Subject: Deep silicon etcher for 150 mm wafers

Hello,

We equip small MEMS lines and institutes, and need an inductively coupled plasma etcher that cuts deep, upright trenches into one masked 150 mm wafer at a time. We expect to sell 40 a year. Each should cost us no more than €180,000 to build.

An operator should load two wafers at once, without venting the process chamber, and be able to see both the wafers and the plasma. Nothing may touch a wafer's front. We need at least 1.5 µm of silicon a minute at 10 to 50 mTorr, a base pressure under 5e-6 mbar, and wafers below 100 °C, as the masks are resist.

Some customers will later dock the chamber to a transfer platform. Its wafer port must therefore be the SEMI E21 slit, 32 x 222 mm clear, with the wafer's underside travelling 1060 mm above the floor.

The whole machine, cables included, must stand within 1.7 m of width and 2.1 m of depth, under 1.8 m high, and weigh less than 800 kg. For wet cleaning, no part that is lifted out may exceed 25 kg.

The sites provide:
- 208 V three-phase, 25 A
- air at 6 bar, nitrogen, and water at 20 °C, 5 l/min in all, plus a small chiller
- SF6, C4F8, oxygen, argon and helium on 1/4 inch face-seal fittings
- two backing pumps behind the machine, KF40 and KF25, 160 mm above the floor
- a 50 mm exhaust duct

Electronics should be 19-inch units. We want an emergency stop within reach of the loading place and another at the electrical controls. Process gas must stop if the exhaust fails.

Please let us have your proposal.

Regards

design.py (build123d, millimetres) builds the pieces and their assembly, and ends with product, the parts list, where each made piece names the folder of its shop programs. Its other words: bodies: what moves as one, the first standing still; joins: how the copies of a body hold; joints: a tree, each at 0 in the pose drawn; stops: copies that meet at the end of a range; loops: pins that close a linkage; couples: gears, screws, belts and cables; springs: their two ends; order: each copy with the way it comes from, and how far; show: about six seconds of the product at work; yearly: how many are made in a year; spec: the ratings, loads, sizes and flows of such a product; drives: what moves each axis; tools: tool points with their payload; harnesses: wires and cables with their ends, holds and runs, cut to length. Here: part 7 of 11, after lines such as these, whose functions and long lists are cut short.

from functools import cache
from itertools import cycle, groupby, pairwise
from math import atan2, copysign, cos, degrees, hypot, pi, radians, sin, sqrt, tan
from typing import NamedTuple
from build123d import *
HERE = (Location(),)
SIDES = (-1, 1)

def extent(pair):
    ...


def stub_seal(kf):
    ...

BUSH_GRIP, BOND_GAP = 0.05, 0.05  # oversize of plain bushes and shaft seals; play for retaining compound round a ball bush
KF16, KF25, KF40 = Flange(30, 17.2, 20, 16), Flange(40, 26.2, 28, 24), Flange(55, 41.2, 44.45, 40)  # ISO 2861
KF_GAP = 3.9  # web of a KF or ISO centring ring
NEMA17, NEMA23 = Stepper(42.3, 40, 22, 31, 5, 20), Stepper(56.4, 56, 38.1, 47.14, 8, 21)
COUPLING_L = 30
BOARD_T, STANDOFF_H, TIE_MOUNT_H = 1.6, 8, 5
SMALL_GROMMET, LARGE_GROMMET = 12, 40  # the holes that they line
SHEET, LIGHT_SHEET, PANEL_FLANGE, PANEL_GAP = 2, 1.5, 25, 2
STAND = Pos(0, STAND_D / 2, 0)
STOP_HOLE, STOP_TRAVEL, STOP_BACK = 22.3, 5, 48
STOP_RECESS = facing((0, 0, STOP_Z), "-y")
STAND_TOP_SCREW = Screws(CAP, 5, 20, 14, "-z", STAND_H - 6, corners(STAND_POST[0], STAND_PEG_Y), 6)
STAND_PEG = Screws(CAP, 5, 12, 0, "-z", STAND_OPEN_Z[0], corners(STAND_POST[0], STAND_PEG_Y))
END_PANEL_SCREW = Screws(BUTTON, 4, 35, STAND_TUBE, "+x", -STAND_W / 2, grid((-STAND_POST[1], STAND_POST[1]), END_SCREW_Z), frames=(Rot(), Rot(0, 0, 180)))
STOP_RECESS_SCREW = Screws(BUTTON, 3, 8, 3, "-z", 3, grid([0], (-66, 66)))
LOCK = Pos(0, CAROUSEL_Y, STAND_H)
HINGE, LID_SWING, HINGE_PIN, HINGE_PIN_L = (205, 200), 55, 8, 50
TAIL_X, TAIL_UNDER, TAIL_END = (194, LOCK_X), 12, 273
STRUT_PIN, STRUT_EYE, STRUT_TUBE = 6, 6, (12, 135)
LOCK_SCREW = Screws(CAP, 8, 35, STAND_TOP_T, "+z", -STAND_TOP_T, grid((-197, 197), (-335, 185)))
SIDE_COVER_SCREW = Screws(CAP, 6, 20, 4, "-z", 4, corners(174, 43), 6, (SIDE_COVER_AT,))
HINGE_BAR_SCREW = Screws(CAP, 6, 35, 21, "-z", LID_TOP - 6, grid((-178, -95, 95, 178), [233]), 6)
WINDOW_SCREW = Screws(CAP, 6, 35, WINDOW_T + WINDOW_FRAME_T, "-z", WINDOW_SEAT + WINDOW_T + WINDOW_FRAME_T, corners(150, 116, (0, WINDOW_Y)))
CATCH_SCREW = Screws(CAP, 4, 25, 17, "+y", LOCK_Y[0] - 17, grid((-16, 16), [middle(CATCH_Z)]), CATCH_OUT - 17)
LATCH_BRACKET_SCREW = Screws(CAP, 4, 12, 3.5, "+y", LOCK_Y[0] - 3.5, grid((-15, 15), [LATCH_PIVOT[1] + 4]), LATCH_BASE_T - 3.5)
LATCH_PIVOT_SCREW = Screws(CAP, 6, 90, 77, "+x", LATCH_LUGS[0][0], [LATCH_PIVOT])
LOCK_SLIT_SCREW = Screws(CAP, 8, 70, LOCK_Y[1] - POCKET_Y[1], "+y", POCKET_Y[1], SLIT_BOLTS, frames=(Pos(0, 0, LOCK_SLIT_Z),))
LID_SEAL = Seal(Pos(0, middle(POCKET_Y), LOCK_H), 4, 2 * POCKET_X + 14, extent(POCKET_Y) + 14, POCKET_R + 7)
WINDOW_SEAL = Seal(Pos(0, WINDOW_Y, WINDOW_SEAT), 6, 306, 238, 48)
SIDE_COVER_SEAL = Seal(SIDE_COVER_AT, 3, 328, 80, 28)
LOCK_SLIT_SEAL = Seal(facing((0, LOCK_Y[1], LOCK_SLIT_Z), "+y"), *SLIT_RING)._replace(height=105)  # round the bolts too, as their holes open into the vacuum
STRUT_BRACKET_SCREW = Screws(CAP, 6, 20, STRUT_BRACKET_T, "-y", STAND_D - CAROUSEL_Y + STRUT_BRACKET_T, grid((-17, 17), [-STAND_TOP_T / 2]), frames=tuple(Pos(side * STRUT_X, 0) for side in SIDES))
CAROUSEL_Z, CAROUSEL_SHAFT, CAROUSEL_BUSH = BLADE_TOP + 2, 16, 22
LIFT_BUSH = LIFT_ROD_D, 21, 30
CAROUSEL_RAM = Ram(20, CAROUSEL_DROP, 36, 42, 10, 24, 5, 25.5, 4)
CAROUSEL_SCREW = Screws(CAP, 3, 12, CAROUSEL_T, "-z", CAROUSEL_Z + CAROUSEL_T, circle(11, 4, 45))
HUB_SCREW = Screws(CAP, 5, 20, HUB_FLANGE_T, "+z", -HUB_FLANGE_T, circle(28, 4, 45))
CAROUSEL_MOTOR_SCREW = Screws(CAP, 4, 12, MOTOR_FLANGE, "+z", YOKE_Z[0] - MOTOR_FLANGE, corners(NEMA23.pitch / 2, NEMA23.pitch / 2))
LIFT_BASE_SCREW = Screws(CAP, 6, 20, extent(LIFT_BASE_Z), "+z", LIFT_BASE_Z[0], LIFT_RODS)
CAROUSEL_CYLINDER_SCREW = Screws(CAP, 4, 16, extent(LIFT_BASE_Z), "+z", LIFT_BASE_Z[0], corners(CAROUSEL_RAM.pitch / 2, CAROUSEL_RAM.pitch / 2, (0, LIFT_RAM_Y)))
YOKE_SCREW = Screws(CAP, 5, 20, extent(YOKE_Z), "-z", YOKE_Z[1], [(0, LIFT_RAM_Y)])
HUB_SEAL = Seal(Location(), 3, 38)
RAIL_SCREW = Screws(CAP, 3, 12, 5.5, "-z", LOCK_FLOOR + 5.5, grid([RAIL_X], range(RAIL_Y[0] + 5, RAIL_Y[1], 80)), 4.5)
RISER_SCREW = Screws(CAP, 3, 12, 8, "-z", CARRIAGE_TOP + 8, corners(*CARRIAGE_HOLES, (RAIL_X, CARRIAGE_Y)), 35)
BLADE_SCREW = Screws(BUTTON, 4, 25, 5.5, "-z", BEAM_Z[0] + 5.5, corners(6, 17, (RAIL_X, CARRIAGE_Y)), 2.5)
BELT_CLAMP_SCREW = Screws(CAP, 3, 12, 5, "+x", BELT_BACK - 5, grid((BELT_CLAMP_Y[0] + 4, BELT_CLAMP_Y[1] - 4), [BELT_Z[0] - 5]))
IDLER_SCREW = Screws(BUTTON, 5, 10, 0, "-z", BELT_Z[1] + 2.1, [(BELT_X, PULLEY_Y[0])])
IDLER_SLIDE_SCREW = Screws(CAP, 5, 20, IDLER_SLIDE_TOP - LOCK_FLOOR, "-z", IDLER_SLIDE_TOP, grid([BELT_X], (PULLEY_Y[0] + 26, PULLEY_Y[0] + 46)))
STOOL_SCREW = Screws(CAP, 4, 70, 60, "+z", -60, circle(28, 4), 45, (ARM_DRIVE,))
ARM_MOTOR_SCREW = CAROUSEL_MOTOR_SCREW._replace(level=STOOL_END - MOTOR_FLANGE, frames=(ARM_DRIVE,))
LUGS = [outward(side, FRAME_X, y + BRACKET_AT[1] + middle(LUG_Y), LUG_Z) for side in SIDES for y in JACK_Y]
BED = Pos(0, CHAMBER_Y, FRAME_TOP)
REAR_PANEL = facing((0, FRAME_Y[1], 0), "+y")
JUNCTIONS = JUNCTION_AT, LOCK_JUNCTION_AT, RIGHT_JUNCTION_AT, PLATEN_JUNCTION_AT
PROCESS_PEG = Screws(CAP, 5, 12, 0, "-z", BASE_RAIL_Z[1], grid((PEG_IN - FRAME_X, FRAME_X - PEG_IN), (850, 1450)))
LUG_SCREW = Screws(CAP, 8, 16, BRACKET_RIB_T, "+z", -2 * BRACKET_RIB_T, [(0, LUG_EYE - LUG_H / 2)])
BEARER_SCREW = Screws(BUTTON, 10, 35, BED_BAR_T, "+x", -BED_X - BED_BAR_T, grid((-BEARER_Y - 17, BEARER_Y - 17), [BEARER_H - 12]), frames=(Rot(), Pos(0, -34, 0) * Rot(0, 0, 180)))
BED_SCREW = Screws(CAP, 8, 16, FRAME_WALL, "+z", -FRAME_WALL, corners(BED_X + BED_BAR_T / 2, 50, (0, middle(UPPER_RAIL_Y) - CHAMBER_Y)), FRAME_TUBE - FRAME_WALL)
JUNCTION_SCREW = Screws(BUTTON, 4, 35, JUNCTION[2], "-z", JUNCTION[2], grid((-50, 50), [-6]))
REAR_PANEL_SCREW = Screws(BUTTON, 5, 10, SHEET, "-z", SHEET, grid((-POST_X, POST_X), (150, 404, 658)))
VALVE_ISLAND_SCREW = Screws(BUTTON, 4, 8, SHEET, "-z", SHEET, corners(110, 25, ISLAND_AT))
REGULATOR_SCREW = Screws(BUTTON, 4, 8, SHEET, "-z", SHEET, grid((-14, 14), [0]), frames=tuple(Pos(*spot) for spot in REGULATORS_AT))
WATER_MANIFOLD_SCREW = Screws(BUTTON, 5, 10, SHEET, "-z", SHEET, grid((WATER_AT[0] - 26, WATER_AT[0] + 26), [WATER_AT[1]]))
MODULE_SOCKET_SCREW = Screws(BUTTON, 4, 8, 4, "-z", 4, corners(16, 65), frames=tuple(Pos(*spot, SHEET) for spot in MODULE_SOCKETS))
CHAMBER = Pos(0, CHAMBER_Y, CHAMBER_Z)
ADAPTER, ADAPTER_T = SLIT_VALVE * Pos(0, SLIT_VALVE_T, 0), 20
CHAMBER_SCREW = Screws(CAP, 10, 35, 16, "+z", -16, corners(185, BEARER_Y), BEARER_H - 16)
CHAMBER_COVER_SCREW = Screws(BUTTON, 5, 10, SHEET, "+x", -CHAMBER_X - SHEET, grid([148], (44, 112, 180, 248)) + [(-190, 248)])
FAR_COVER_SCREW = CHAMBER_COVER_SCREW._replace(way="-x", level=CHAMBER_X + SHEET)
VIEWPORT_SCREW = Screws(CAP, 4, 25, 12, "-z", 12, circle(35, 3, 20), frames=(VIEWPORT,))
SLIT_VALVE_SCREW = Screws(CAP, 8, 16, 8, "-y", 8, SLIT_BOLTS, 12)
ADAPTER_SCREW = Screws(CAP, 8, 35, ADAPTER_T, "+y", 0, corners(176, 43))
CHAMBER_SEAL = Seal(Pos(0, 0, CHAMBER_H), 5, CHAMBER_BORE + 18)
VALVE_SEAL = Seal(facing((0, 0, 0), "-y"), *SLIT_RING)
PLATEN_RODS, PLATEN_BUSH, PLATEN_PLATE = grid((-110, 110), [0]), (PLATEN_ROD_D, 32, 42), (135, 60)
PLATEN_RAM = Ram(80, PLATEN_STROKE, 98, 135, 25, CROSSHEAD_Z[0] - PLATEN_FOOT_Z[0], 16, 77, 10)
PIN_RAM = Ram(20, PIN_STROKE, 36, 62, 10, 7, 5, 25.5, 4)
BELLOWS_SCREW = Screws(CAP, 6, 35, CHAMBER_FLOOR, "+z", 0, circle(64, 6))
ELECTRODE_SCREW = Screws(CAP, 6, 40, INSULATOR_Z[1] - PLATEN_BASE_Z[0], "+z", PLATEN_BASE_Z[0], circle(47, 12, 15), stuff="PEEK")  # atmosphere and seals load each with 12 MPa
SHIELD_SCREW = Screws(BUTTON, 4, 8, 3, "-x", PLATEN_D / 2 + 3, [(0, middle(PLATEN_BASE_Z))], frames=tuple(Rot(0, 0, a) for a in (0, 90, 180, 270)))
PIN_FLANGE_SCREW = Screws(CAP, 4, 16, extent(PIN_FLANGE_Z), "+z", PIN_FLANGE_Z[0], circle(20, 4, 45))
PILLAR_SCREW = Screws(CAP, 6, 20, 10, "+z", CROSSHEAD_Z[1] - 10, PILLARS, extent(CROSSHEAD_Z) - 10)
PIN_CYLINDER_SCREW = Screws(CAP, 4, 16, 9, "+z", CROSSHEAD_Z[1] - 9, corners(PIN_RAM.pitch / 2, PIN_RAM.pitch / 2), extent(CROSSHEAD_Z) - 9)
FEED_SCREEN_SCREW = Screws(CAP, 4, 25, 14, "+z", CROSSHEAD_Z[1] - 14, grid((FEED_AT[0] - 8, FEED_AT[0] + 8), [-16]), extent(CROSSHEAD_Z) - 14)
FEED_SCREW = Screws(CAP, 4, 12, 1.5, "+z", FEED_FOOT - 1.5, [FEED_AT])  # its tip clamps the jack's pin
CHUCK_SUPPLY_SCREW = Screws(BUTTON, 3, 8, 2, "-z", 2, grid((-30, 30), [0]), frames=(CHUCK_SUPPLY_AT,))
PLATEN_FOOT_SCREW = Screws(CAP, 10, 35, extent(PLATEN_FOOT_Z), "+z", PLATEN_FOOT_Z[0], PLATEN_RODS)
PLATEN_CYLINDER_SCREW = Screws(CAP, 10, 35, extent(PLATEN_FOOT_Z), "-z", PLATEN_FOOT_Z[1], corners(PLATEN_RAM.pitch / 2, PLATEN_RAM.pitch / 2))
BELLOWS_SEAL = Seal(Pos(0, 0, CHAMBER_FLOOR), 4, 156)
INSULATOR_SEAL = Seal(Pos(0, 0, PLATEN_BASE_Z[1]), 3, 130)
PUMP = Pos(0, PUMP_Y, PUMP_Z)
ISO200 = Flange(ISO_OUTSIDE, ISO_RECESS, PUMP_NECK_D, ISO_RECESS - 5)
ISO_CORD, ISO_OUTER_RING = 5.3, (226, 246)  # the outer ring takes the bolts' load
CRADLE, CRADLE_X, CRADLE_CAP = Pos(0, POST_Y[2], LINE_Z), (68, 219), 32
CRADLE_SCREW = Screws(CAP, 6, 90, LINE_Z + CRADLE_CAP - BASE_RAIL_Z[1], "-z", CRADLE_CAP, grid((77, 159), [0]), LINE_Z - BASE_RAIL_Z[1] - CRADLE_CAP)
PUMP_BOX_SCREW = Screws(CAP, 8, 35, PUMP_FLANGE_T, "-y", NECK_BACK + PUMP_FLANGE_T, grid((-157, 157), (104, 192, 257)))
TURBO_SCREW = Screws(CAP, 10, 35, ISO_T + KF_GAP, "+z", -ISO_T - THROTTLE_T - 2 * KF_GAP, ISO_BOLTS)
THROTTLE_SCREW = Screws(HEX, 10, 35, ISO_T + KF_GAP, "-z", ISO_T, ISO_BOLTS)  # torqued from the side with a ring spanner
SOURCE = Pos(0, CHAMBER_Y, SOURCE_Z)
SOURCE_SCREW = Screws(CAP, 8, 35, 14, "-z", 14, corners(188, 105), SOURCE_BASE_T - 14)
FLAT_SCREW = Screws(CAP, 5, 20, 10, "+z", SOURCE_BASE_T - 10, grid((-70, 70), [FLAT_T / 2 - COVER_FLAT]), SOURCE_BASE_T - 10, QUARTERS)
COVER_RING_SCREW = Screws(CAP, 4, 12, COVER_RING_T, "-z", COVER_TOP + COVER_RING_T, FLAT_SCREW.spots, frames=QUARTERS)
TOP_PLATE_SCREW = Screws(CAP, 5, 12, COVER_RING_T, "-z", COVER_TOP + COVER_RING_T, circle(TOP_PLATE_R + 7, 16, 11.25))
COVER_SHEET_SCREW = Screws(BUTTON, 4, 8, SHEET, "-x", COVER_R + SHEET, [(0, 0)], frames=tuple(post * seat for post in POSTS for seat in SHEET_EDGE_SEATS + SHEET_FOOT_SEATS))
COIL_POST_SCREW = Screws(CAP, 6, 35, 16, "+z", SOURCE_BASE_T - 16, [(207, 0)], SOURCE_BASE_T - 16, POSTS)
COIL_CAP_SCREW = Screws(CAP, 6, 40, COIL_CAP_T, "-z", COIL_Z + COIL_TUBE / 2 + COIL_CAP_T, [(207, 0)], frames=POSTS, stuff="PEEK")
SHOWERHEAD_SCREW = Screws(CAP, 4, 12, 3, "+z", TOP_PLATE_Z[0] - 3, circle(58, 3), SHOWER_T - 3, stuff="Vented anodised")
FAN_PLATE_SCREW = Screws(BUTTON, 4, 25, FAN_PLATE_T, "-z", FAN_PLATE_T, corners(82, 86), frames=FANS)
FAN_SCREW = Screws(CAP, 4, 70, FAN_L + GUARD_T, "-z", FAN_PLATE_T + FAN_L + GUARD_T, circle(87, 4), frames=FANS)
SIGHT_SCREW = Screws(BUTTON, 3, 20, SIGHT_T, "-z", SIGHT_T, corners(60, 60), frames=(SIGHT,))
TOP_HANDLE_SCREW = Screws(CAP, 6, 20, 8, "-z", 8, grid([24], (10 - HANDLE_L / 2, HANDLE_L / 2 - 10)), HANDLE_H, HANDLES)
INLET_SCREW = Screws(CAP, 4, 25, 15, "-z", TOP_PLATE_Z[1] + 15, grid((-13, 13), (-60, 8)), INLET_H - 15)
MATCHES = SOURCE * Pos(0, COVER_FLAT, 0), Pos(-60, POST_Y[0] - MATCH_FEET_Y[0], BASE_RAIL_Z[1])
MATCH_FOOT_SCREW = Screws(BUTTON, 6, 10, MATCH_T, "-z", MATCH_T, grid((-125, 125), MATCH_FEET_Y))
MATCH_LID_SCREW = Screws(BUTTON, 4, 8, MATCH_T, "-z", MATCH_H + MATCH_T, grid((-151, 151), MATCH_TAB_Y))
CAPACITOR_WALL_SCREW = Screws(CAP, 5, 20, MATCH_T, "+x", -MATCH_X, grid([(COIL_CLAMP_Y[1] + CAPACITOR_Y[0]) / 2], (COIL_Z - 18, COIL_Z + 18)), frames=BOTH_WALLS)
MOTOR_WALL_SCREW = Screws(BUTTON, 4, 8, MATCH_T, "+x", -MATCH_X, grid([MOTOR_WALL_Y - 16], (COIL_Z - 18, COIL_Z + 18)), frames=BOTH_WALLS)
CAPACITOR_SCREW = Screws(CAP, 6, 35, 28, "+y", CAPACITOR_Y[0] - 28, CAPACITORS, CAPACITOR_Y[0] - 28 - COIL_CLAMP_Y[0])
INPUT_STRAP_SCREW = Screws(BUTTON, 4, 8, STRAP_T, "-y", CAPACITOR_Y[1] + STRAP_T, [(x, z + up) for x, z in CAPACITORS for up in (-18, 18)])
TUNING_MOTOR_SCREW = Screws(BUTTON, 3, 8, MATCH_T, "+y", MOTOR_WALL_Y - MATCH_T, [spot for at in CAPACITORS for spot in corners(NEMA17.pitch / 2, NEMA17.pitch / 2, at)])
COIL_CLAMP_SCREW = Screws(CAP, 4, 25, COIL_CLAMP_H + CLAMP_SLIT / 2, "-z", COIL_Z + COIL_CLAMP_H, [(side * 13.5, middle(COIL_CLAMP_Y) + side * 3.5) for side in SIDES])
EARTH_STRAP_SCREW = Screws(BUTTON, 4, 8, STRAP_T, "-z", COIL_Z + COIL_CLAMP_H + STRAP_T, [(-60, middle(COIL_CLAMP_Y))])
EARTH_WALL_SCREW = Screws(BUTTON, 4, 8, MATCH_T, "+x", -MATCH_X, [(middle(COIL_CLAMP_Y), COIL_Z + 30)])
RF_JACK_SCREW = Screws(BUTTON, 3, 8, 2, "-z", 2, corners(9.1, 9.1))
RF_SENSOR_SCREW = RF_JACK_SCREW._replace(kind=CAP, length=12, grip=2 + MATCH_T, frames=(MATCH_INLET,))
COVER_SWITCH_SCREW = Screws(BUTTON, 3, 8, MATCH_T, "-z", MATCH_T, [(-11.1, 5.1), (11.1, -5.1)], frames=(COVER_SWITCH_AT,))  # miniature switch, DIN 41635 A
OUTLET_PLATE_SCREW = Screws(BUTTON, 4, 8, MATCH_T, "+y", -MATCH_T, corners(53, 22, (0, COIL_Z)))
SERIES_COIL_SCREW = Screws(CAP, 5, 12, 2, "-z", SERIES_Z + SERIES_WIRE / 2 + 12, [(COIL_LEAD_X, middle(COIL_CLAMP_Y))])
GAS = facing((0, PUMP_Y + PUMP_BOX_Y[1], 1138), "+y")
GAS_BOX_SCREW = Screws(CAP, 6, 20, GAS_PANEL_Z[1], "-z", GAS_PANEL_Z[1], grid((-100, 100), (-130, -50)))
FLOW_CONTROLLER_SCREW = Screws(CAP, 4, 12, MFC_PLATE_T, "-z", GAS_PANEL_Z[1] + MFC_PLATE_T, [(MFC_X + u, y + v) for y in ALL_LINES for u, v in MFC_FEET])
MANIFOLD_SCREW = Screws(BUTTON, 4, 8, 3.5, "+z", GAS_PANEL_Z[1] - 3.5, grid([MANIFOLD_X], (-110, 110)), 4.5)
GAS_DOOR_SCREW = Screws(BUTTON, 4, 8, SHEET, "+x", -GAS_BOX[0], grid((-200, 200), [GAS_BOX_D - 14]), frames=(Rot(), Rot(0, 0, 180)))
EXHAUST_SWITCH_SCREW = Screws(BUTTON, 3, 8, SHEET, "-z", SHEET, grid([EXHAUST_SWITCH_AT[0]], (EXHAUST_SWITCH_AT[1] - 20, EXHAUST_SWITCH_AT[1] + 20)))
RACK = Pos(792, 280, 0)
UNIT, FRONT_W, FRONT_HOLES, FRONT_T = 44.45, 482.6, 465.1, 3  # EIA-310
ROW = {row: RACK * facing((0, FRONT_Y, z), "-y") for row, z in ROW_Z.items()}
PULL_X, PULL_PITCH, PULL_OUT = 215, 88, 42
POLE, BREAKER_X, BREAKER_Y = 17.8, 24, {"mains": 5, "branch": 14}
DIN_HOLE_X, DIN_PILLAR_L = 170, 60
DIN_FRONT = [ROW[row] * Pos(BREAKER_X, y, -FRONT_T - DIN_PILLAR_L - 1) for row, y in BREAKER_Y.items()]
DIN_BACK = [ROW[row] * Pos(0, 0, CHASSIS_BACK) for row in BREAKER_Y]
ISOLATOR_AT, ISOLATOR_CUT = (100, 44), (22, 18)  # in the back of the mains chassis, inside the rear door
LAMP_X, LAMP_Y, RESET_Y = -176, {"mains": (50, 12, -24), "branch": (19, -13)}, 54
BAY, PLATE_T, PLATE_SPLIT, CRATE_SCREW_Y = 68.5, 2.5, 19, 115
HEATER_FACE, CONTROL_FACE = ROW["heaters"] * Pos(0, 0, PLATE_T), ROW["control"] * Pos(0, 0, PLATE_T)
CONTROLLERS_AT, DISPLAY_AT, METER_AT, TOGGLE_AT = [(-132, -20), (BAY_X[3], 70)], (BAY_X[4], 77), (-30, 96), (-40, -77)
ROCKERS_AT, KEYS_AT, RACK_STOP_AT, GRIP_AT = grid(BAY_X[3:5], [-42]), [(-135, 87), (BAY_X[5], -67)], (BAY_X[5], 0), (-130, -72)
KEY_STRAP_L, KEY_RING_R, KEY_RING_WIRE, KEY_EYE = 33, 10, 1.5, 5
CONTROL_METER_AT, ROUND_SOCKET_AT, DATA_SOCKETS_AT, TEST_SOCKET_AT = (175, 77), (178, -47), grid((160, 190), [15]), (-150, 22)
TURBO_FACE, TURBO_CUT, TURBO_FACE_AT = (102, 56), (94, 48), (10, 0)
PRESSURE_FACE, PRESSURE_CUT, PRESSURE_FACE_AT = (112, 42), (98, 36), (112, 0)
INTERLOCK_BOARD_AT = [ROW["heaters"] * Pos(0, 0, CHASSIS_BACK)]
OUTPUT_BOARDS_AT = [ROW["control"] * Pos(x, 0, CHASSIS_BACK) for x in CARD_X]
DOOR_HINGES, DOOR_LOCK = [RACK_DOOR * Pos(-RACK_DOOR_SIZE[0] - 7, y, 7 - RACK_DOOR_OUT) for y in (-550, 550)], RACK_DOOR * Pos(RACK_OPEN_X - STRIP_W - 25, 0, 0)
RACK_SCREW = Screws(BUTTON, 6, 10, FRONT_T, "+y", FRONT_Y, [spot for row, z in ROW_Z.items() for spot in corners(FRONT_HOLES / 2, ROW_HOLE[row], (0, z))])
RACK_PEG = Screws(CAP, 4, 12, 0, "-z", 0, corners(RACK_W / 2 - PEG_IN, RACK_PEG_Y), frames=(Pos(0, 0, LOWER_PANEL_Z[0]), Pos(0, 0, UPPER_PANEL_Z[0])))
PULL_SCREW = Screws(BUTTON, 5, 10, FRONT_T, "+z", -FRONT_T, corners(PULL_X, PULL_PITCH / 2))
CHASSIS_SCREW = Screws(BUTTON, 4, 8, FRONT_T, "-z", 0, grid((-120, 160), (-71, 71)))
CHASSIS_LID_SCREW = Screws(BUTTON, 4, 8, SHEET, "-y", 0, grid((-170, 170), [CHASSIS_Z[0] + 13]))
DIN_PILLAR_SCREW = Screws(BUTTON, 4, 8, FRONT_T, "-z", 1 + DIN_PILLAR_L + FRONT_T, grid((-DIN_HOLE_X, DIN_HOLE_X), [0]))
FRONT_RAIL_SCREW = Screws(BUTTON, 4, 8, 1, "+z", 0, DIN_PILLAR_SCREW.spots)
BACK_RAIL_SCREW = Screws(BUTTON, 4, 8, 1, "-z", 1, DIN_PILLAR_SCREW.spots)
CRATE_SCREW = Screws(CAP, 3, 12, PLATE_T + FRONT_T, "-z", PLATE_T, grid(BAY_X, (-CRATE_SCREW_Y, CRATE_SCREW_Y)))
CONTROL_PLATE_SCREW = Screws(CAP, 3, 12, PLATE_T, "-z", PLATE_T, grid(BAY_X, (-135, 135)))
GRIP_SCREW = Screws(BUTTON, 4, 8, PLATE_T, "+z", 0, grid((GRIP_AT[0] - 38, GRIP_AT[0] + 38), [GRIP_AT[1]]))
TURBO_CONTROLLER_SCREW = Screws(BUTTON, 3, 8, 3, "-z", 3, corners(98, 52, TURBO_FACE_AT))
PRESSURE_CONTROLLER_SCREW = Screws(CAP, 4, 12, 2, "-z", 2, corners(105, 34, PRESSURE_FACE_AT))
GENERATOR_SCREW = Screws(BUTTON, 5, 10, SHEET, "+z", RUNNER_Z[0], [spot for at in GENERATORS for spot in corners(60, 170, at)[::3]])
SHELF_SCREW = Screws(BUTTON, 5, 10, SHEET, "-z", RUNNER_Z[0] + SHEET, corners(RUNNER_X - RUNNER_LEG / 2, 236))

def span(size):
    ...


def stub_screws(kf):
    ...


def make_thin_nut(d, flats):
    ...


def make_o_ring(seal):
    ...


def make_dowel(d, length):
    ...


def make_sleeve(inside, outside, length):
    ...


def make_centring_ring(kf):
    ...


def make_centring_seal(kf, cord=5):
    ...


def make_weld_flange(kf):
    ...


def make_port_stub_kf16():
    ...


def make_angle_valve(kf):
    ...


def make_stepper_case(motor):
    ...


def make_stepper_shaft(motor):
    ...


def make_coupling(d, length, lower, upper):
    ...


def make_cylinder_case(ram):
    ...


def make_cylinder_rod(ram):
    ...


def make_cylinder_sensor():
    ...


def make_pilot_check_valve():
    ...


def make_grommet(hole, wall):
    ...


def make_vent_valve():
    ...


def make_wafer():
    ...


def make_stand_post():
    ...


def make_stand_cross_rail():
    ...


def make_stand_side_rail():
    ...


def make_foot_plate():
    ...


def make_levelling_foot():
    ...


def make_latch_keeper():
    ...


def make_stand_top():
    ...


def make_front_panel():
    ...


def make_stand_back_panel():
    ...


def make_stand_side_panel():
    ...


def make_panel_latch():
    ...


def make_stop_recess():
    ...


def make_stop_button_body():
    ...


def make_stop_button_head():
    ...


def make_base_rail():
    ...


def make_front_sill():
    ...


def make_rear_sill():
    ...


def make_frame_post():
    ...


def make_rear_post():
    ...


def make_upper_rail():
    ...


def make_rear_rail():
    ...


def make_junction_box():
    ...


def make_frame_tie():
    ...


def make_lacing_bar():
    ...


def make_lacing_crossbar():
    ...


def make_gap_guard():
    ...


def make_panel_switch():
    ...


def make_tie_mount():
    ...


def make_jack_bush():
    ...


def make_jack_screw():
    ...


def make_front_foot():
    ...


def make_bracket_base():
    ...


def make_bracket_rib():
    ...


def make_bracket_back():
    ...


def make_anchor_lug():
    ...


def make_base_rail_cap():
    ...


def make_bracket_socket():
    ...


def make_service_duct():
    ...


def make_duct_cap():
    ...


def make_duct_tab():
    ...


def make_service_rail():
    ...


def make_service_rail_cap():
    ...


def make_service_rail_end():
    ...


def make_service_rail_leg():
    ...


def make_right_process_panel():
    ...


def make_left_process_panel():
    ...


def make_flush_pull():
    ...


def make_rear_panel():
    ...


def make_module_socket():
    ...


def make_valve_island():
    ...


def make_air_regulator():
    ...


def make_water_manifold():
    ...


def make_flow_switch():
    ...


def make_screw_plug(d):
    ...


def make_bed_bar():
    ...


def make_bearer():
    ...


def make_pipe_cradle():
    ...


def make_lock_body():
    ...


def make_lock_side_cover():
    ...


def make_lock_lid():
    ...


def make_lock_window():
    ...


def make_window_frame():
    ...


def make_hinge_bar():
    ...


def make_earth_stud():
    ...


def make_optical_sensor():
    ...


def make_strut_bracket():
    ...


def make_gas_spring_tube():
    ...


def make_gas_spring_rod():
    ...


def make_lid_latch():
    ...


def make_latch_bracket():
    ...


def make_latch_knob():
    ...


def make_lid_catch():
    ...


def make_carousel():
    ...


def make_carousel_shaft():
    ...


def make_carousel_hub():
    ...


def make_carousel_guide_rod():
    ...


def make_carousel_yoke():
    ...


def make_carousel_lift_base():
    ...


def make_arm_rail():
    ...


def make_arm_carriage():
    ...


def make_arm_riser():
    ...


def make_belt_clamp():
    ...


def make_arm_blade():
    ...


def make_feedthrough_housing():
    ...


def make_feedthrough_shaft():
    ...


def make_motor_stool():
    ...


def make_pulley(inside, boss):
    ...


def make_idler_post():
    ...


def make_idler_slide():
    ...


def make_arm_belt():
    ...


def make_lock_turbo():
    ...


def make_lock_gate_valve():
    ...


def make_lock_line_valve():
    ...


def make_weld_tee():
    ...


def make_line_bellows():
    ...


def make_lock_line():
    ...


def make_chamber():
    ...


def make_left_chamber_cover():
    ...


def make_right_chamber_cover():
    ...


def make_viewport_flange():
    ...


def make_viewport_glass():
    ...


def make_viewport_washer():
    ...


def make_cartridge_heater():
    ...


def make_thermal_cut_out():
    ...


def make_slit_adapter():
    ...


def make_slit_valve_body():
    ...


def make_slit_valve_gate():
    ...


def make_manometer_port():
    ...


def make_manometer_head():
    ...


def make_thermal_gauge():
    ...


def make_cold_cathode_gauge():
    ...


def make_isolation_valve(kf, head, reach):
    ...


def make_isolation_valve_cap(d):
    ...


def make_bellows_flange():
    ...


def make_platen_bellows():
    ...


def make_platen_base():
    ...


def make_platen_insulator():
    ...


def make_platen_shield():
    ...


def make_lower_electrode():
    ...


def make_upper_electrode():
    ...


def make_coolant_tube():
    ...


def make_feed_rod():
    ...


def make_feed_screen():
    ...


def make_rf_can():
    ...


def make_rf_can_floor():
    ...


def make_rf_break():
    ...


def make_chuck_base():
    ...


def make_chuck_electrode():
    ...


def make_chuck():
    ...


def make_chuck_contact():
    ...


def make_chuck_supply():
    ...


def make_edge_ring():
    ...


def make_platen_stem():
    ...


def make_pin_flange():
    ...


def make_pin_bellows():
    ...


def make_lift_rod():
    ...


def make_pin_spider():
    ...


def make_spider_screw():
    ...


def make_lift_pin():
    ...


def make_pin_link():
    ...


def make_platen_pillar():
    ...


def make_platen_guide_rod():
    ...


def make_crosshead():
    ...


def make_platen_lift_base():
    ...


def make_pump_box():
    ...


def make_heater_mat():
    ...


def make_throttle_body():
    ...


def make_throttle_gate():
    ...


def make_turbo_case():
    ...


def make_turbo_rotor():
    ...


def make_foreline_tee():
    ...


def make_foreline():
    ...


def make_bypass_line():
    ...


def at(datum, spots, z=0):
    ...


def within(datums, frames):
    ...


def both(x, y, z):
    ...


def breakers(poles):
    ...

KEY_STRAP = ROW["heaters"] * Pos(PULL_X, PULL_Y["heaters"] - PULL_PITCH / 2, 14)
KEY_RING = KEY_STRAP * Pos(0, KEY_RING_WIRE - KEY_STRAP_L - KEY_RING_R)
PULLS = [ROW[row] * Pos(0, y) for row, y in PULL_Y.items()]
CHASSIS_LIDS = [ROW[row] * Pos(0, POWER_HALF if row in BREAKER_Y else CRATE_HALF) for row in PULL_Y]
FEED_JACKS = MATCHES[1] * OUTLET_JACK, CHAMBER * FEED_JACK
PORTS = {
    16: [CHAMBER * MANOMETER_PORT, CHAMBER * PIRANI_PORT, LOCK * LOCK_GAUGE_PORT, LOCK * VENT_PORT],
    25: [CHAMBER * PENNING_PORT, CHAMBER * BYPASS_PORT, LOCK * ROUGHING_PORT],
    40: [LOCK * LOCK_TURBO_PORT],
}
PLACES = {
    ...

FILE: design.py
    "Mains front": [ROW["mains"]],
    "Branch front": [ROW["branch"]],
    "Heater crate front": [ROW["heaters"]],
    "Turbo front": [ROW["turbo"]],
    "Spare front": [ROW["spare"]],
    "Pressure front": [ROW["pressure"]],
    "Control crate front": [ROW["control"]],
    "Generator front": [ROW["generators"]],
    "Power chassis": [ROW["mains"], ROW["branch"]],
    "Crate chassis": [ROW["heaters"], ROW["control"]],
    "Chassis lid": CHASSIS_LIDS,
    "Rack handle": within(PULLS, both(PULL_X, 0, 0)),
    "Key strap": [KEY_STRAP],
    "Key ring": [KEY_RING],
    "Key": [KEY_RING * Pos(0, KEY_RING_WIRE / 2 + 0.3 - KEY_RING_R - KEY_EYE / 2, z) for z in span(1.2)],
    "DIN rail": DIN_FRONT + DIN_BACK,
    "DIN pillar": within(DIN_FRONT, both(DIN_HOLE_X, 0, 1)),
    "Three pole breaker": breakers(3),
    "Three pole toggle": breakers(3),
    "Two pole breaker": breakers(2),
    "Two pole toggle": breakers(2),
    "One pole breaker": breakers(1),
    "One pole toggle": breakers(1),
    "Comb busbar": [rail * Pos(-side * 1.5 * POLE, 0) for rail, side in zip(DIN_FRONT, SIDES)],
    "Main contactor": [DIN_BACK[0] * Pos(10, 0)],
    "Main isolator": [DIN_BACK[0] * Pos(*ISOLATOR_AT, -SHEET) * Rot(0, 180, 0)],
    "Mains terminals": [DIN_BACK[0] * Pos(-90, 0)],
    "Control supply": [DIN_BACK[1] * Pos(-110, 0)],
    "Safety relay": [DIN_BACK[1] * Pos(-40, 0)],
    "Stepper driver": [DIN_BACK[1] * Pos(x, 0) for x in (20, 70)],
    "Control terminals": [DIN_BACK[1] * Pos(135, 0)],
    "Green lamp": [ROW[row] * Pos(LAMP_X, y) for row, heights in LAMP_Y.items() for y in heights],
    "Reset button": [ROW["branch"] * Pos(LAMP_X, RESET_Y)],
    "Key plate": [ROW["heaters"]],
    "Lid heater plate": [ROW["heaters"]],
    "Hour meter plate": [ROW["heaters"]],
    "Wall heater plate": [ROW["heaters"]],
    "Line heater plate": [ROW["heaters"]],
    "Stop plate": [ROW["heaters"]],
    "Wide blank plate": [ROW["control"]],
    "Blank plate": [ROW["control"] * Pos(k * BAY, 0) for k in range(3)],
    "Service plate": [ROW["control"]],

    "Temperature controller": at(HEATER_FACE, CONTROLLERS_AT),
    "Small temperature controller": at(HEATER_FACE, [DISPLAY_AT]),
    "Hour meter": at(HEATER_FACE, [METER_AT]) + at(CONTROL_FACE, [CONTROL_METER_AT]),
    "Rocker switch": at(HEATER_FACE, ROCKERS_AT),
    "Small switch": at(HEATER_FACE, [TOGGLE_AT]),
    "Key switch": at(HEATER_FACE, KEYS_AT),
    "Service socket": at(CONTROL_FACE, [ROUND_SOCKET_AT]),
    "Test socket": at(ROW["pressure"], [TEST_SOCKET_AT]),
    "Panel nut": at(ROW["heaters"], KEYS_AT, -4) + at(ROW["control"], [ROUND_SOCKET_AT], -4) + at(ROW["pressure"], [TEST_SOCKET_AT], -FRONT_T - 4) + [DOOR_LOCK * Pos(0, 0, -LIGHT_SHEET - 4)],
    "Data socket": at(CONTROL_FACE, DATA_SOCKETS_AT),
    "Green grip": at(HEATER_FACE, [GRIP_AT]),
    "Turbo controller": at(ROW["turbo"], [TURBO_FACE_AT]),
    "Turbo display": at(ROW["turbo"], [TURBO_FACE_AT]),
    "Turbo selector plate": [ROW["turbo"] * Pos(*TURBO_FACE_AT) * Pos(62, -19, 3)],
    "Pressure controller": at(ROW["pressure"], [PRESSURE_FACE_AT]),
    "Pressure keypad": at(ROW["pressure"], [PRESSURE_FACE_AT]),
    "Computer case": [ROW["computer"]],
    "Computer pane": [ROW["computer"]],
    "Computer door": [ROW["computer"]],
    "Computer door pane": [ROW["computer"]],
    "Interlock board": within(INTERLOCK_BOARD_AT, [Pos(0, 0, STANDOFF_H)]),
    "Output board": within(OUTPUT_BOARDS_AT, [Pos(0, 0, STANDOFF_H)]),
}
FASTENERS = {  # each set of screws, by what it holds
    "Stand top screw": (STAND_TOP_SCREW, [STAND]),
    "Stand peg": (STAND_PEG, [STAND]),
    "End panel screw": (END_PANEL_SCREW, [STAND]),
    "Stop recess screw": (STOP_RECESS_SCREW, [STOP_RECESS]),
    "Process peg": (PROCESS_PEG, HERE),
    "Junction screw": (JUNCTION_SCREW, JUNCTIONS),
    "Lug screw": (LUG_SCREW, LUGS),
    "Bearer screw": (BEARER_SCREW, [BED]),
    "Bed screw": (BED_SCREW, [BED]),
    "Rear panel screw": (REAR_PANEL_SCREW, [REAR_PANEL]),
    "Valve island screw": (VALVE_ISLAND_SCREW, [REAR_PANEL]),
    "Regulator screw": (REGULATOR_SCREW, [REAR_PANEL]),
    "Water manifold screw": (WATER_MANIFOLD_SCREW, [REAR_PANEL]),
    "Module socket screw": (MODULE_SOCKET_SCREW, [REAR_PANEL]),
    "Cradle screw": (CRADLE_SCREW, [CRADLE]),
    "Lock screw": (LOCK_SCREW, [LOCK]),
    "Side cover screw": (SIDE_COVER_SCREW, [LOCK]),
    "Hinge bar screw": (HINGE_BAR_SCREW, [LOCK]),
    "Window screw": (WINDOW_SCREW, [LOCK]),
    "Catch screw": (CATCH_SCREW, [LOCK]),
    "Latch bracket screw": (LATCH_BRACKET_SCREW, [LOCK]),
    "Latch pivot screw": (LATCH_PIVOT_SCREW, [LOCK]),
    "Lock slit screw": (LOCK_SLIT_SCREW, [LOCK]),
    "Strut bracket screw": (STRUT_BRACKET_SCREW, [LOCK]),
    "Carousel screw": (CAROUSEL_SCREW, [LOCK]),
    "Hub screw": (HUB_SCREW, [LOCK]),
    "Carousel motor screw": (CAROUSEL_MOTOR_SCREW, [LOCK]),
    "Lift base screw": (LIFT_BASE_SCREW, [LOCK]),
    "Carousel cylinder screw": (CAROUSEL_CYLINDER_SCREW, [LOCK]),
    "Yoke screw": (YOKE_SCREW, [LOCK]),
    "Rail screw": (RAIL_SCREW, [LOCK]),
    "Riser screw": (RISER_SCREW, [LOCK]),
    "Blade screw": (BLADE_SCREW, [LOCK]),
    "Belt clamp screw": (BELT_CLAMP_SCREW, [LOCK]),
    "Idler screw": (IDLER_SCREW, [LOCK]),
    "Idler slide screw": (IDLER_SLIDE_SCREW, [LOCK]),
    "Stool screw": (STOOL_SCREW, [LOCK]),
    "Arm motor screw": (ARM_MOTOR_SCREW, [LOCK]),
    "Chamber screw": (CHAMBER_SCREW, [CHAMBER]),
    "Chamber cover screw": (CHAMBER_COVER_SCREW, [CHAMBER]),
    "Far cover screw": (FAR_COVER_SCREW, [CHAMBER]),
    "Viewport screw": (VIEWPORT_SCREW, [CHAMBER]),
    "Slit valve screw": (SLIT_VALVE_SCREW, [ADAPTER]),
    "Adapter screw": (ADAPTER_SCREW, [ADAPTER]),
    "Bellows screw": (BELLOWS_SCREW, [CHAMBER]),
    "Electrode screw": (ELECTRODE_SCREW, [CHAMBER]),
    "Shield screw": (SHIELD_SCREW, [CHAMBER]),
    "Pin flange screw": (PIN_FLANGE_SCREW, [CHAMBER]),
    "Pillar screw": (PILLAR_SCREW, [CHAMBER]),
    "Pin cylinder screw": (PIN_CYLINDER_SCREW, [CHAMBER]),
    "Feed screen screw": (FEED_SCREEN_SCREW, [CHAMBER]),
    "Feed screw": (FEED_SCREW, [CHAMBER]),
    "Chuck supply screw": (CHUCK_SUPPLY_SCREW, [CHAMBER]),
    "Platen foot screw": (PLATEN_FOOT_SCREW, [CHAMBER]),
    "Platen cylinder screw": (PLATEN_CYLINDER_SCREW, [CHAMBER]),
    "Stub screw KF16": (stub_screws(KF16), PORTS[16]),
    "Stub screw KF25": (stub_screws(KF25), PORTS[25]),
    "Stub screw KF40": (stub_screws(KF40), PORTS[40]),
    "Pump box screw": (PUMP_BOX_SCREW, [CHAMBER]),
    "Throttle screw": (THROTTLE_SCREW, [PUMP]),
    "Turbo screw": (TURBO_SCREW, [PUMP]),
    "Source screw": (SOURCE_SCREW, [SOURCE]),
    "Flat screw": (FLAT_SCREW, [SOURCE]),
    "Cover ring screw": (COVER_RING_SCREW, [SOURCE]),
    "Top plate screw": (TOP_PLATE_SCREW, [SOURCE]),
    "Cover sheet screw": (COVER_SHEET_SCREW, [SOURCE]),
    "Coil post screw": (COIL_POST_SCREW, [SOURCE]),
    "Coil cap screw": (COIL_CAP_SCREW, [SOURCE]),
    "Showerhead screw": (SHOWERHEAD_SCREW, [SOURCE]),
    "Fan plate screw": (FAN_PLATE_SCREW, [SOURCE]),
    "Fan screw": (FAN_SCREW, [SOURCE]),
    "Sight screw": (SIGHT_SCREW, [SOURCE]),
    "Top handle screw": (TOP_HANDLE_SCREW, [SOURCE]),
    "Inlet screw": (INLET_SCREW, [SOURCE]),
    "Match foot screw": (MATCH_FOOT_SCREW, MATCHES),
    "Match lid screw": (MATCH_LID_SCREW, MATCHES),
    "Capacitor wall screw": (CAPACITOR_WALL_SCREW, MATCHES),
    "Motor wall screw": (MOTOR_WALL_SCREW, MATCHES),
    "Capacitor screw": (CAPACITOR_SCREW, MATCHES),
    "Input strap screw": (INPUT_STRAP_SCREW, MATCHES),
    "Tuning motor screw": (TUNING_MOTOR_SCREW, MATCHES),
    "Coil clamp screw": (COIL_CLAMP_SCREW, MATCHES[:1]),
    "Earth strap screw": (EARTH_STRAP_SCREW, MATCHES),
    "Earth wall screw": (EARTH_WALL_SCREW, MATCHES),
    "RF jack screw": (RF_JACK_SCREW, FEED_JACKS),
    "RF sensor screw": (RF_SENSOR_SCREW, MATCHES),
    "Cover switch screw": (COVER_SWITCH_SCREW, MATCHES),
    "Outlet plate screw": (OUTLET_PLATE_SCREW, MATCHES[1:]),
    "Series coil screw": (SERIES_COIL_SCREW, MATCHES[1:]),
    "Gas box screw": (GAS_BOX_SCREW, [GAS]),
    "Flow controller screw": (FLOW_CONTROLLER_SCREW, [GAS]),
    "Manifold screw": (MANIFOLD_SCREW, [GAS]),
    "Gas door screw": (GAS_DOOR_SCREW, [GAS]),
    "Exhaust switch screw": (EXHAUST_SWITCH_SCREW, [GAS]),
    "Rack screw": (RACK_SCREW, [RACK]),
    "Rack peg": (RACK_PEG, [RACK]),
    "Pull screw": (PULL_SCREW, PULLS),
    "Chassis screw": (CHASSIS_SCREW, [ROW["mains"], ROW["branch"]]),
    "Chassis lid screw": (CHASSIS_LID_SCREW, CHASSIS_LIDS),
    "DIN pillar screw": (DIN_PILLAR_SCREW, DIN_FRONT),
    "Front rail screw": (FRONT_RAIL_SCREW, DIN_FRONT),
    "Back rail screw": (BACK_RAIL_SCREW, DIN_BACK),
    "Crate screw": (CRATE_SCREW, [ROW["heaters"], ROW["control"]]),
    "Control plate screw": (CONTROL_PLATE_SCREW, [ROW["control"]]),
    "Grip screw": (GRIP_SCREW, [ROW["heaters"]]),
    "Turbo controller screw": (TURBO_CONTROLLER_SCREW, [ROW["turbo"]]),
    "Pressure controller screw": (PRESSURE_CONTROLLER_SCREW, [ROW["pressure"]]),
    "Generator screw": (GENERATOR_SCREW, [RACK]),
    "Shelf screw": (SHELF_SCREW, [RACK]),
}
SCREWS = {screws.name: screws for screws, _ in FASTENERS.values()}
USES = {  # pieces that serve in several places
    "Dowel pin": ("Bed dowel", "Hinge pin", "Adapter dowel"), "Hose elbow": ("Water elbow", "Dump elbow"),
    "Small flange seal": ("Stub seal KF16", "Pin flange seal"), "Large flange seal": ("Stub seal KF40", "Viewport seal", "Stem seal"),
}
COPIES = {name: [f"{name}-{k + 1}" for k in range(len(places))] for name, places in PLACES.items()}
for name, uses in USES.items():
    for use in uses:
        places, seats = PLACES.setdefault(name, []), PLACES.pop(use)
        COPIES[use] = [f"{name}-{len(places) + k + 1}" for k in range(len(seats))]
        COPIES |= {f"{use}-{k}": [copy] for k, copy in enumerate(COPIES[use], 1)}
        places += seats
for use, (screws, datums) in FASTENERS.items():
    places, seats = PLACES.setdefault(screws.name, []), within(datums, screws.seats())
    COPIES[use] = [f"{screws.name}-{len(places) + k + 1}" for k in range(len(seats))]
    places += seats


def copies(name, piece):
    return [place * piece for place in PLACES[name]]


if __name__ == "__main__":
    assembly = Compound(children=[
        *copies("Stand post", make_stand_post()),  # Stand post
        *copies("Stand cross rail", make_stand_cross_rail()),  # Stand cross rail
        *copies("Stand side rail", make_stand_side_rail()),  # Stand side rail
        *copies("Foot plate", make_foot_plate()),  # Foot plate
        *copies("Levelling foot", make_levelling_foot()),  # Levelling foot
        *copies("Foot nut", make_thin_nut(10, 16)),  # Foot nut
        *copies("Latch keeper", make_latch_keeper()),  # Latch keeper
        *copies("Stand top", make_stand_top()),  # Stand top
        *copies("Front panel", make_front_panel()),  # Front panel
        *copies("Stand back panel", make_stand_back_panel()),  # Stand back panel
        *copies("Stand side panel", make_stand_side_panel()),  # Stand side panel
        *copies("Panel latch", make_panel_latch()),  # Panel latch
        *copies("Stop recess", make_stop_recess()),  # Stop recess
        *copies("Stop button body", make_stop_button_body()),  # Stop button body
        *copies("Stop button head", make_stop_button_head()),  # Stop button head
        *copies("Stop button nut", make_sleeve(22, 30, 6)),  # Stop button nut
        *copies("Stop button disc", make_sleeve(STOP_HOLE, 58, 1)),  # Stop button disc
        *copies("Base rail", make_base_rail()),  # Base rail
        *copies("Front sill", make_front_sill()),  # Front sill
        *copies("Rear sill", make_rear_sill()),  # Rear sill
        *copies("Frame post", make_frame_post()),  # Frame post
        *copies("Rear post", make_rear_post()),  # Rear post
        *copies("Upper rail", make_upper_rail()),  # Upper rail
        *copies("Rear rail", make_rear_rail()),  # Rear rail
        *copies("Frame tie", make_frame_tie()),  # Frame tie
        *copies("Lacing bar", make_lacing_bar()),  # Lacing bar
        *copies("Lacing crossbar", make_lacing_crossbar()),  # Lacing crossbar
        *copies("Gap guard", make_gap_guard()),  # Gap guard
        *copies("Panel switch", make_panel_switch()),  # Panel switch
        *copies("Tie mount", make_tie_mount()),  # Tie mount
        *copies("Jack bush", make_jack_bush()),  # Jack bush
        *copies("Jack screw", make_jack_screw()),  # Jack screw
        *copies("Front foot", make_front_foot()),  # Front foot
        *copies("Base rail cap", make_base_rail_cap()),  # Base rail cap
        *copies("Anchor lug", make_anchor_lug()),  # Anchor lug
        *copies("Bracket base", make_bracket_base()),  # Bracket base
        *copies("Bracket rib", make_bracket_rib()),  # Bracket rib
        *copies("Bracket back", make_bracket_back()),  # Bracket back
        *copies("Bracket socket", make_bracket_socket()),  # Bracket socket
        *copies("Service duct", make_service_duct()),  # Service duct
        *copies("Duct cap", make_duct_cap()),  # Duct cap
        *copies("Duct tab", make_duct_tab()),  # Duct tab
        *copies("Service rail", make_service_rail()),  # Service rail
        *copies("Service rail cap", make_service_rail_cap()),  # Service rail cap
        *copies("Service rail end", make_service_rail_end()),  # Service rail end
        *copies("Service rail leg", make_service_rail_leg()),  # Service rail leg
        *copies("Left process panel", make_left_process_panel()),  # Left process panel
        *copies("Right process panel", make_right_process_panel()),  # Right process panel
        *copies("Flush pull", make_flush_pull()),  # Flush pull
        *copies("Rear panel", make_rear_panel()),  # Rear panel
        *copies("Large grommet", make_grommet(LARGE_GROMMET, SHEET)),  # Large grommet
        *copies("Module socket", make_module_socket()),  # Module socket
        *copies("Valve island", make_valve_island()),  # Valve island
        *copies("Air regulator", make_air_regulator()),  # Air regulator
        *copies("Junction box", make_junction_box()),  # Junction box
        *copies("Water manifold", make_water_manifold()),  # Water manifold
        *copies("Manifold plug", make_screw_plug(10)),  # Manifold plug
        *copies("Flow switch", make_flow_switch()),  # Flow switch
        *copies("Bed bar", make_bed_bar()),  # Bed bar
        *copies("Bearer", make_bearer()),  # Bearer
        *copies("Pipe cradle", make_pipe_cradle()),  # Pipe cradle
        *copies("Lock body", make_lock_body()),  # Lock body
        *copies("Lock side cover", make_lock_side_cover()),  # Lock side cover
        *copies("Lock lid", make_lock_lid()),  # Lock lid
        *copies("Lock window", make_lock_window()),  # Lock window
        *copies("Window frame", make_window_frame()),  # Window frame
        *copies("Hinge bar", make_hinge_bar()),  # Hinge bar
        *copies("Dowel pin", make_dowel(HINGE_PIN, HINGE_PIN_L)),  # Dowel pin
        *copies("Earth stud", make_earth_stud()),  # Earth stud
        *copies("Strut bracket", make_strut_bracket()),  # Strut bracket
        *copies("Gas spring tube", make_gas_spring_tube()),  # Gas spring tube
        *copies("Gas spring rod", make_gas_spring_rod()),  # Gas spring rod
        *copies("Strut pin", make_dowel(STRUT_PIN, extent(TAIL_X))),  # Strut pin
        *copies("Lid latch", make_lid_latch()),  # Lid latch
        *copies("Latch bracket", make_latch_bracket()),  # Latch bracket
        *copies("Latch knob", make_latch_knob()),  # Latch knob
        *copies("Latch washer", make_sleeve(6.4, 12, 0.5)),  # Latch washer
        *copies("Lid catch", make_lid_catch()),  # Lid catch
        *copies("Lid seal", make_o_ring(LID_SEAL)),  # Lid seal
        *copies("Window seal", make_o_ring(WINDOW_SEAL)),  # Window seal
        *copies("Side cover seal", make_o_ring(SIDE_COVER_SEAL)),  # Side cover seal
        *copies("Carousel", make_carousel()),  # Carousel
        *copies("Wafer", make_wafer()),  # Wafer
        *copies("Carousel shaft", make_carousel_shaft()),  # Carousel shaft
        *copies("Carousel hub", make_carousel_hub()),  # Carousel hub
        *copies("Carousel bush", make_sleeve(CAROUSEL_SHAFT, CAROUSEL_BUSH + BUSH_GRIP, 16)),  # Carousel bush
        *copies("Shaft seal", make_sleeve(CAROUSEL_SHAFT - 0.04, CAROUSEL_BUSH + BUSH_GRIP, 6)),  # Shaft seal
        *copies("Carousel guide rod", make_carousel_guide_rod()),  # Carousel guide rod
        *copies("Carousel ball bush", make_sleeve(*LIFT_BUSH)),  # Carousel ball bush
        *copies("Carousel yoke", make_carousel_yoke()),  # Carousel yoke
        *copies("Carousel lift base", make_carousel_lift_base()),  # Carousel lift base
        *copies("Carousel cylinder case", make_cylinder_case(CAROUSEL_RAM)),  # Carousel cylinder case
        *copies("Carousel cylinder rod", make_cylinder_rod(CAROUSEL_RAM)),  # Carousel cylinder rod
        *copies("Lock motor case", make_stepper_case(NEMA23)),  # Lock motor case
        *copies("Lock motor shaft", make_stepper_shaft(NEMA23)),  # Lock motor shaft
        *copies("Lock coupling", make_coupling(25, COUPLING_L, 8, 8)),  # Lock coupling
        *copies("Optical sensor", make_optical_sensor()),  # Optical sensor
        *copies("Hub seal", make_o_ring(HUB_SEAL)),  # Hub seal
        *copies("Arm rail", make_arm_rail()),  # Arm rail
        *copies("Arm carriage", make_arm_carriage()),  # Arm carriage
        *copies("Arm stop", make_dowel(6, 28)),  # Arm stop
        *copies("Arm riser", make_arm_riser()),  # Arm riser
        *copies("Belt clamp", make_belt_clamp()),  # Belt clamp
        *copies("Arm blade", make_arm_blade()),  # Arm blade

        *copies("Feedthrough housing", make_feedthrough_housing()),  # Feedthrough housing
        *copies("Feedthrough shaft", make_feedthrough_shaft()),  # Feedthrough shaft
        *copies("Motor stool", make_motor_stool()),  # Motor stool
        *copies("Drive pulley", make_pulley(10, 10)),  # Drive pulley
        *copies("Idler pulley", make_pulley(8, 0)),  # Idler pulley
        *copies("Idler post", make_idler_post()),  # Idler post
        *copies("Idler slide", make_idler_slide()),  # Idler slide
        *copies("Arm belt", make_arm_belt()),  # Arm belt
        *copies("Chamber", make_chamber()),  # Chamber
        *copies("Left chamber cover", make_left_chamber_cover()),  # Left chamber cover
        *copies("Right chamber cover", make_right_chamber_cover()),  # Right chamber cover
        *copies("Viewport flange", make_viewport_flange()),  # Viewport flange
        *copies("Viewport glass", make_viewport_glass()),  # Viewport glass
        *copies("Viewport washer", make_viewport_washer()),  # Viewport washer
        *copies("Cartridge heater", make_cartridge_heater()),  # Cartridge heater
        *copies("Thermal cut-out", make_thermal_cut_out()),  # Thermal cut-out
        *copies("Passage plug", make_screw_plug(20)),  # Passage plug
        *copies("Slit adapter", make_slit_adapter()),  # Slit adapter
        *copies("Slit valve body", make_slit_valve_body()),  # Slit valve body
        *copies("Slit valve gate", make_slit_valve_gate()),  # Slit valve gate
        *copies("Manometer port", make_manometer_port()),  # Manometer port
        *copies("Manometer head", make_manometer_head()),  # Manometer head
        *copies("Thermal gauge", make_thermal_gauge()),  # Thermal gauge
        *copies("Cold cathode gauge", make_cold_cathode_gauge()),  # Cold cathode gauge
        *copies("Pirani valve", make_isolation_valve(KF16, 44, 66)),  # Pirani valve
        *copies("Pirani valve cap", make_isolation_valve_cap(12)),  # Pirani valve cap
        *copies("Cold cathode valve", make_isolation_valve(KF25, 30, 34)),  # Cold cathode valve
        *copies("Cold cathode valve cap", make_isolation_valve_cap(24)),  # Cold cathode valve cap
        *copies("Chamber seal", make_o_ring(CHAMBER_SEAL)),  # Chamber seal
        *copies("Lock slit seal", make_o_ring(LOCK_SLIT_SEAL)),  # Lock slit seal
        *copies("Slit seal", make_o_ring(VALVE_SEAL)),  # Slit seal
        *copies("Bellows flange", make_bellows_flange()),  # Bellows flange
        *copies("Platen bellows", make_platen_bellows()),  # Platen bellows
        *copies("Platen base", make_platen_base()),  # Platen base
        *copies("Platen insulator", make_platen_insulator()),  # Platen insulator
        *copies("Platen shield", make_platen_shield()),  # Platen shield
        *copies("Lower electrode", make_lower_electrode()),  # Lower electrode
        *copies("Upper electrode", make_upper_electrode()),  # Upper electrode
        *copies("Coolant tube", make_coolant_tube()),  # Coolant tube
        *copies("Feed rod", make_feed_rod()),  # Feed rod
        *copies("Feed screen", make_feed_screen()),  # Feed screen
        *copies("RF can", make_rf_can()),  # RF can
        *copies("RF can floor", make_rf_can_floor()),  # RF can floor
        *copies("RF break", make_rf_break()),  # RF break
        *copies("Chuck base", make_chuck_base()),  # Chuck base
        *copies("Chuck electrode", make_chuck_electrode()),  # Chuck electrode
        *copies("Chuck contact", make_chuck_contact()),  # Chuck contact
        *copies("Chuck supply", make_chuck_supply()),  # Chuck supply
        *copies("Chuck", make_chuck()),  # Chuck
        *copies("Edge ring", make_edge_ring()),  # Edge ring
        *copies("Platen stem", make_platen_stem()),  # Platen stem
        *copies("Pin flange", make_pin_flange()),  # Pin flange
        *copies("Pin bellows", make_pin_bellows()),  # Pin bellows
        *copies("Lift rod", make_lift_rod()),  # Lift rod
        *copies("Pin spider", make_pin_spider()),  # Pin spider
        *copies("Spider screw", make_spider_screw()),  # Spider screw
        *copies("Lift pin", make_lift_pin()),  # Lift pin
        *copies("Pin link", make_pin_link()),  # Pin link
        *copies("Platen pillar", make_platen_pillar()),  # Platen pillar
        *copies("Platen guide rod", make_platen_guide_rod()),  # Platen guide rod
        *copies("Platen ball bush", make_sleeve(*PLATEN_BUSH)),  # Platen ball bush
        *copies("Crosshead", make_crosshead()),  # Crosshead
        *copies("Platen lift base", make_platen_lift_base()),  # Platen lift base
        *copies("Platen cylinder case", make_cylinder_case(PLATEN_RAM)),  # Platen cylinder case
        *copies("Platen cylinder rod", make_cylinder_rod(PLATEN_RAM)),  # Platen cylinder rod
        *copies("Pin cylinder case", make_cylinder_case(PIN_RAM)),  # Pin cylinder case
        *copies("Pin cylinder rod", make_cylinder_rod(PIN_RAM)),  # Pin cylinder rod
        *copies("Cylinder sensor", make_cylinder_sensor()),  # Cylinder sensor
        *copies("Pilot check valve", make_pilot_check_valve()),  # Pilot check valve
        *copies("Bellows seal", make_o_ring(BELLOWS_SEAL)),  # Bellows seal
        *copies("Insulator seal", make_o_ring(INSULATOR_SEAL)),  # Insulator seal
        *copies("Pump box", make_pump_box()),  # Pump box
        *copies("Heater mat", make_heater_mat()),  # Heater mat
        *copies("Throttle body", make_throttle_body()),  # Throttle body
        *copies("Throttle gate", make_throttle_gate()),  # Throttle gate
        *copies("Turbo case", make_turbo_case()),  # Turbo case
        *copies("Turbo rotor", make_turbo_rotor()),  # Turbo rotor
        *copies("Centring ring ISO200", make_centring_ring(ISO200)),  # Centring ring ISO200
        *copies("Centring seal ISO200", make_centring_seal(ISO200, ISO_CORD)),  # Centring seal ISO200
        *copies("Outer ring ISO200", make_sleeve(*ISO_OUTER_RING, KF_GAP)),  # Outer ring ISO200
        *copies("Backing valve", make_angle_valve(KF40)),  # Backing valve
        *copies("Angle valve KF25", make_angle_valve(KF25)),  # Angle valve KF25
        *copies("Vent valve", make_vent_valve()),  # Vent valve
        *copies("Lock turbo", make_lock_turbo()),  # Lock turbo
        *copies("Lock gate valve", make_lock_gate_valve()),  # Lock gate valve
        *copies("Lock line valve", make_lock_line_valve()),  # Lock line valve
        *copies("Weld tee", make_weld_tee()),  # Weld tee
        *copies("Line bellows", make_line_bellows()),  # Line bellows
        *copies("Foreline tee", make_foreline_tee()),  # Foreline tee
        *copies("Foreline", make_foreline()),  # Foreline
        *copies("Bypass line", make_bypass_line()),  # Bypass line
        *copies("Lock line", make_lock_line()),  # Lock line
        *copies("Weld flange KF40", make_weld_flange(KF40)),  # Weld flange KF40
        *copies("Weld flange KF25", make_weld_flange(KF25)),  # Weld flange KF25
        *copies("Port stub KF16", make_port_stub_kf16()),  # Port stub KF16
        *copies("Small flange seal", make_o_ring(stub_seal(KF16))),  # Small flange seal
